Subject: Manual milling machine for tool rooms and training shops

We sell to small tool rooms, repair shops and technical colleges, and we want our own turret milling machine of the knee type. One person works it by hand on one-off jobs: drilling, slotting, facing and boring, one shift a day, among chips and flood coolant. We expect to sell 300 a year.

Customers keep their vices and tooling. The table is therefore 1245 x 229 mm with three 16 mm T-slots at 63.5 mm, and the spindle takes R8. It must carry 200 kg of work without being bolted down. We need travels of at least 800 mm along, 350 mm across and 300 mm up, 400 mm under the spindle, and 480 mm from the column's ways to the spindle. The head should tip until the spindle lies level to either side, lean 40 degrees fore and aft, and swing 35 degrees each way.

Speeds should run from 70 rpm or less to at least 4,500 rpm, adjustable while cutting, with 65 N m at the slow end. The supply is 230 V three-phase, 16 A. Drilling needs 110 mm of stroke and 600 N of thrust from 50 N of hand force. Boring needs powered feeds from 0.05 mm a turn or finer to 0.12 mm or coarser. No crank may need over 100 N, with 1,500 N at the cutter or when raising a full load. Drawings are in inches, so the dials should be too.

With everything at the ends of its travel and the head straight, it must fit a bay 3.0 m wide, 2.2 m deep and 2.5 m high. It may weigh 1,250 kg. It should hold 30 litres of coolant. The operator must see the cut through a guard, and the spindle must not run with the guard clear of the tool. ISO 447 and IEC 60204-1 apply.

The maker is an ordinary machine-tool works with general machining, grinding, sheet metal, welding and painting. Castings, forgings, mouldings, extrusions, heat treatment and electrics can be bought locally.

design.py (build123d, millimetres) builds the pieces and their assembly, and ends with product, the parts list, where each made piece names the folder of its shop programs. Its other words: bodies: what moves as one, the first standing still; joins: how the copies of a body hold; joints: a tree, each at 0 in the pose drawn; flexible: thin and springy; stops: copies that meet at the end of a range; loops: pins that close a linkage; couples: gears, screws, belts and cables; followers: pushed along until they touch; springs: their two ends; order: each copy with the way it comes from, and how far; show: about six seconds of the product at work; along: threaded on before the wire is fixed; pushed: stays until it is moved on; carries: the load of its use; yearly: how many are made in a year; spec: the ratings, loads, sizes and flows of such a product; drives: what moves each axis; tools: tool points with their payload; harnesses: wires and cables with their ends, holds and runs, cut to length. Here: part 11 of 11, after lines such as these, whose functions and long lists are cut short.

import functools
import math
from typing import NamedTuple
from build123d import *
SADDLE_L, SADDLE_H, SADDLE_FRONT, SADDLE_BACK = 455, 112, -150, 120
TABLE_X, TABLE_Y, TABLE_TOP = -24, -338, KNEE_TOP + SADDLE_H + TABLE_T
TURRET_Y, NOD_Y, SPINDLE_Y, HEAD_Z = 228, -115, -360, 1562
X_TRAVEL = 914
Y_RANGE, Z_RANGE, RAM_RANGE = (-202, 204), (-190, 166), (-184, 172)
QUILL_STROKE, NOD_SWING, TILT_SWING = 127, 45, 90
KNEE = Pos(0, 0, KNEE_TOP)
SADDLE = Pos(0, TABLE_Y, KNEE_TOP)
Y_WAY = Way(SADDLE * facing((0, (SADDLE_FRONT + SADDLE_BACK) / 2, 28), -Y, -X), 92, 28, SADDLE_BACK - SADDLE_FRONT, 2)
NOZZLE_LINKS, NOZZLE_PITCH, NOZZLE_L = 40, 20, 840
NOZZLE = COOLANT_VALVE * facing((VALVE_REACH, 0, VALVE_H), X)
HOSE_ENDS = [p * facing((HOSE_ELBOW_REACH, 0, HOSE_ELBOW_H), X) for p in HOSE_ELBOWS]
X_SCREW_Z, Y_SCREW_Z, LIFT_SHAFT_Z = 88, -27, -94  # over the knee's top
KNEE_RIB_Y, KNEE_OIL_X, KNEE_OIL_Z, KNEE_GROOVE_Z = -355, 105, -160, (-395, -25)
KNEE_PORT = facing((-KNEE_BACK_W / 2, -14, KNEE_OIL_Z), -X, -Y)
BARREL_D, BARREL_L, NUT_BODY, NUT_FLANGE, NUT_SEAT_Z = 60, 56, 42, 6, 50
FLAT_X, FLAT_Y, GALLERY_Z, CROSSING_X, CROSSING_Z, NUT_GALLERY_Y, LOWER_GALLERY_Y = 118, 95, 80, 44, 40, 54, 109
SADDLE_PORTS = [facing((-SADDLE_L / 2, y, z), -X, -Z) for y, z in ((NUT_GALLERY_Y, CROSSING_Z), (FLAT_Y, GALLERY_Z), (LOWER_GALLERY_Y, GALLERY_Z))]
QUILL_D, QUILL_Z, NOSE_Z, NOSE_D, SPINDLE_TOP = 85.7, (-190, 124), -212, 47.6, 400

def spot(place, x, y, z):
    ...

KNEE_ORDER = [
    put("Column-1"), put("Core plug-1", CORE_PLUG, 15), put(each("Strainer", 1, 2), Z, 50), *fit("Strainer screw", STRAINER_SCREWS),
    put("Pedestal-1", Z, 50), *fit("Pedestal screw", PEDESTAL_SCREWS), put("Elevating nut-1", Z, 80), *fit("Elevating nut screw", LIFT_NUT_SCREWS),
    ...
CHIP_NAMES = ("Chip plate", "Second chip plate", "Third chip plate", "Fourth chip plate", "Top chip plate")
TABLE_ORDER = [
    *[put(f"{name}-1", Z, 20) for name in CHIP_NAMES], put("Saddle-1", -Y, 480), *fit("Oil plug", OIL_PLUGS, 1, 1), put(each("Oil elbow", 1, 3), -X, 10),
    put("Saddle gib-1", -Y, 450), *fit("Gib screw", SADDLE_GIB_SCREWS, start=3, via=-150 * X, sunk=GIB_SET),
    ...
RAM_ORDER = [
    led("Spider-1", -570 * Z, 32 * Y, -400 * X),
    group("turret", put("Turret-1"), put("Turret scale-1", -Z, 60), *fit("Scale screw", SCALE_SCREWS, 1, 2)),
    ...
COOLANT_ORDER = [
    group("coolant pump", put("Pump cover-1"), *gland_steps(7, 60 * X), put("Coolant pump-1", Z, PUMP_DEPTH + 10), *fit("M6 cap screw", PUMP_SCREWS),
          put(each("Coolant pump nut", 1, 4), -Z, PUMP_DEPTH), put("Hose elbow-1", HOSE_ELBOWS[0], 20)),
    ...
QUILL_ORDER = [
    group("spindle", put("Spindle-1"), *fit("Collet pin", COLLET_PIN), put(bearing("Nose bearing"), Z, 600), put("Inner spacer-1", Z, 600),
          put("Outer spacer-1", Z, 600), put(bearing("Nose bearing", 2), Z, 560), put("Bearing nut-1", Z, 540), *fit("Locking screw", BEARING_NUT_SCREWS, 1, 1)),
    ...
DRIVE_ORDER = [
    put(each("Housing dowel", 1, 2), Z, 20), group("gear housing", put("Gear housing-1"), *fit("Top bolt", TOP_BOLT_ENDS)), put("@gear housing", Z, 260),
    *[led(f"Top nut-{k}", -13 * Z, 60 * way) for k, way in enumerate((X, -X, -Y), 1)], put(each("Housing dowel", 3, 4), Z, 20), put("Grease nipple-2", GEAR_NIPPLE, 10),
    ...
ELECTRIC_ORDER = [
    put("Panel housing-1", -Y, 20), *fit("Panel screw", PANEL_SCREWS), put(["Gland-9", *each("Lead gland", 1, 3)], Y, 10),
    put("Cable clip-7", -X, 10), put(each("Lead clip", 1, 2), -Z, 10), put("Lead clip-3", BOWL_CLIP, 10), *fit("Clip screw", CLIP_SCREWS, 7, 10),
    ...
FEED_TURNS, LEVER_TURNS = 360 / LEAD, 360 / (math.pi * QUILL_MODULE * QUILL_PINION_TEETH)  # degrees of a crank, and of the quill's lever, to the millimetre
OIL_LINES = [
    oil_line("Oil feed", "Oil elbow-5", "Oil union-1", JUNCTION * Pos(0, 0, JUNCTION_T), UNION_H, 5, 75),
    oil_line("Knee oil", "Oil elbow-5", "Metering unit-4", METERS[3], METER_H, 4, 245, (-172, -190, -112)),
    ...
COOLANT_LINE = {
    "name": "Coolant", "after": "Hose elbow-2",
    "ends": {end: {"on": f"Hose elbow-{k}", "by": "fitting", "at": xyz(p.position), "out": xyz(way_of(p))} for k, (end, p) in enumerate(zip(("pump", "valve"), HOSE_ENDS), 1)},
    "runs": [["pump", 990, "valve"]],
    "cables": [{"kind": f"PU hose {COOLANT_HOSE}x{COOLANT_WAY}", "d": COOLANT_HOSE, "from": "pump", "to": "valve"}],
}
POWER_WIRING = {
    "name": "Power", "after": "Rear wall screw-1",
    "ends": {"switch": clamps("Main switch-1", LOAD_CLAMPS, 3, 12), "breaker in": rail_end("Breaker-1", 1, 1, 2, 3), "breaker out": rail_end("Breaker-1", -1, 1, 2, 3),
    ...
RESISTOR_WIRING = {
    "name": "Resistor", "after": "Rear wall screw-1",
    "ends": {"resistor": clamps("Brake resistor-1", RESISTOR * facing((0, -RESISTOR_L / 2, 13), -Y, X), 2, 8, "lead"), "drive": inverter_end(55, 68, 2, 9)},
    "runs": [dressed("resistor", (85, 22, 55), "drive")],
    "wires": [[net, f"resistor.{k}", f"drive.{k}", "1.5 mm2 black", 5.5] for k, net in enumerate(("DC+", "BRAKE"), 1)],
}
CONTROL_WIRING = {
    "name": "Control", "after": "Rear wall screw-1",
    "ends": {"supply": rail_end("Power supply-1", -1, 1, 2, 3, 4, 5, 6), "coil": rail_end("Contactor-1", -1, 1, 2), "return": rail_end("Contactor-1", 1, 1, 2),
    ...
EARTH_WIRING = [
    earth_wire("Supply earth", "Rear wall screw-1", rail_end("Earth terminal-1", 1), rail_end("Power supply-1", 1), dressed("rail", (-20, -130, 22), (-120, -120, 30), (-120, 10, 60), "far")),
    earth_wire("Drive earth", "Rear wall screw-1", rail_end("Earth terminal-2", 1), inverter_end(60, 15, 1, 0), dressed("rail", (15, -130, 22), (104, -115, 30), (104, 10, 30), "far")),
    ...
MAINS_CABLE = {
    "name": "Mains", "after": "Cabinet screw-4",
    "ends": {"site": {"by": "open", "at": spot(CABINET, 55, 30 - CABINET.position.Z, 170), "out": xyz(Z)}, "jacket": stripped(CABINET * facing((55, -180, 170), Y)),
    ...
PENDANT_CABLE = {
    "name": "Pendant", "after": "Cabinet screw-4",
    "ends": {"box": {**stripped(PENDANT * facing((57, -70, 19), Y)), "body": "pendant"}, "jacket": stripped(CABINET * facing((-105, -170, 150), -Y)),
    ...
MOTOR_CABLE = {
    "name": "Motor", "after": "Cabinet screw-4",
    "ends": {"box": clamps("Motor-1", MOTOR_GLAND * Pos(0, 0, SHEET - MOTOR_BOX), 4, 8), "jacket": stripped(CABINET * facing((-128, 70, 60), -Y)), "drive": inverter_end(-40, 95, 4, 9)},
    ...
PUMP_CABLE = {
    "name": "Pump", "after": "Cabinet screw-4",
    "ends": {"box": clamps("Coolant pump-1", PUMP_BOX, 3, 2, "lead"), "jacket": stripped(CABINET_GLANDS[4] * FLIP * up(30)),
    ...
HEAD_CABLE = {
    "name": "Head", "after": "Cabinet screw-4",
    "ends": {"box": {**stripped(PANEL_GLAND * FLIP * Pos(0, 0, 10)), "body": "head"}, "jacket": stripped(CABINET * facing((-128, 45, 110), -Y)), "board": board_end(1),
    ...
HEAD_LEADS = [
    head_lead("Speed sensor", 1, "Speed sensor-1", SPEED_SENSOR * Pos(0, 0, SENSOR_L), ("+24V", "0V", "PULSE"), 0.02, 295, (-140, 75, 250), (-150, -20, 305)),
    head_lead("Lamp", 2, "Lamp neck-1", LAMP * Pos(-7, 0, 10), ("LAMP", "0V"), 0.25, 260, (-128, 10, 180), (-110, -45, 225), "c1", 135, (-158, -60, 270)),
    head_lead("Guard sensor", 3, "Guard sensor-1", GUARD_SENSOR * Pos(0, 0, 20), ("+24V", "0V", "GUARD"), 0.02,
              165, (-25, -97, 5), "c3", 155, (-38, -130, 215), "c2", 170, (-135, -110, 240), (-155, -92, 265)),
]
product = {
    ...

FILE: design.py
    "followers": [
        *[{"joint": name, "between": pair, "toward": toward} for name, toward, *pair in (
            ("detent ball", -1, "Detent ball-1", "Reverse rod-1"), ("trip plunger", -1, "Trip plunger-1", "Trip lever-1"), ("depth screw", -1, "Depth screw-1", "Trip lever-1"))],
        *[{"joint": name, "between": pair, "pushed": True} for name, *pair in (
            *[(plate.lower(), f"{plate}-1", "Nut bracket-1") for plate in CHIP_NAMES],
            ("engage fork", "Engage fork-1", "Engage shaft-1"), ("take-off wheel", "Take-off wheel-1", "Engage fork-1"),
            ("rate fork", "Rate fork-1", "Rate shaft-1"), ("sliding gears", "Middle change gear-2", "Rate fork-1"), ("quill skirt", "Quill skirt-1", "Skirt pin-1"))],
    ],
    "drives": [{"joint": "spindle", "by": ["Motor-1", "Motor shaft-1"], "rated": 9.7, "peak": 14.5, "speed": 30000, "brake": False}],
    "tools": [{"on": "Table-1", "at": [TABLE_X, TABLE_Y, TABLE_TOP], "payload_kg": 250},
              {"on": "Spindle-1", "at": [0, SPINDLE_Y, HEAD_Z + NOSE_Z], "payload_kg": 5}],
    "carries": [{"on": ["Table-1"], "newtons": 2450}],
    "spec": {
        "size": [1655, 1680, 2256],
        "grams": 1100000,  # an estimate, without oil and coolant
        "volts": 230, "watts": 2200,
        "mates": [["Spindle-1", "R8 spindle", [0, SPINDLE_Y, HEAD_Z + NOSE_Z], [0, 0, -1]], ["Table-1", "T-slot 16"]],
        "work": [{"drive": "table screw", "by": "hand", "out": "x axis", "travel": X_TRAVEL, "newtons": 2000},
                 {"drive": "cross screw", "by": "hand", "out": "y axis", "travel": Y_RANGE[1] - Y_RANGE[0], "newtons": 2000},
                 {"drive": "knee crank", "by": "arm", "out": "z axis", "travel": Z_RANGE[1] - Z_RANGE[0], "newtons": 2450},
                 {"drive": "quill lever", "by": "hand", "out": "quill", "travel": QUILL_STROKE, "newtons": 700}],
        # Way oil, from behind the metering units to the far groove of knee, saddle and table, and to the table's nut
        "flows": [*[{"of": "oil", "bar": 0.5, "in": spot(frame * port, 0, 0, -20), "out": spot(frame, *outlet), "bore": 2} for frame, port, outlet in (
            (KNEE, KNEE_PORT, (KNEE_OIL_X, -3, KNEE_OIL_Z)), (SADDLE, SADDLE_PORTS[2], (FLAT_X, LOWER_GALLERY_Y, Y_WAY.depth + 3)),
            (SADDLE, SADDLE_PORTS[1], (CROSSING_X, -FLAT_Y, SADDLE_H - 3)), (SADDLE, SADDLE_PORTS[0], (0, 0, X_SCREW_Z - NUT_BODY / 2)))],
            # Coolant, from the hose's upper end to the nozzle's tip
            {"of": "water", "bar": 0.3, "in": spot(HOSE_ENDS[1], 0, 0, -3), "out": spot(NOZZLE, 0, 0, NOZZLE_L - 3), "open": {"coolant valve": 0}, "shut": {"coolant valve": 90}, "bore": 6}],
        "loads": [{"on": "Spindle-1", "newtons": 2000, "way": [1, 0, 0], "at": [0, SPINDLE_Y, HEAD_Z + NOSE_Z]}],
    },
    "harnesses": [*OIL_LINES, COOLANT_LINE, POWER_WIRING, RESISTOR_WIRING, CONTROL_WIRING, *EARTH_WIRING, MAINS_CABLE, PENDANT_CABLE, MOTOR_CABLE, PUMP_CABLE, HEAD_CABLE, *HEAD_LEADS],
    "order": [*KNEE_ORDER, *TABLE_ORDER, *RAM_ORDER, *COOLANT_ORDER, *QUILL_ORDER, *DRIVE_ORDER, *ELECTRIC_ORDER],
    "show": [
        {"move": {"z axis": 110, "spindle": 180}, "seconds": 1.2},
        {"move": {"x axis": 460, "spindle": 720}, "seconds": 1.8, "steady": True},
        {"move": {"cross screw": -80 * FEED_TURNS, "spindle": 900}, "seconds": 0.7, "steady": True},
        {"move": {"x axis": -200, "z axis": -60, "spindle": 1260}, "seconds": 1.6},
        {"move": {"quill lever": 120 * LEVER_TURNS, "spindle": 1440}, "seconds": 1},
        {"move": {"quill lever": 0, "x axis": 0, "cross screw": 0, "z axis": 0, "spindle": 1800}, "seconds": 1},
    ],
}
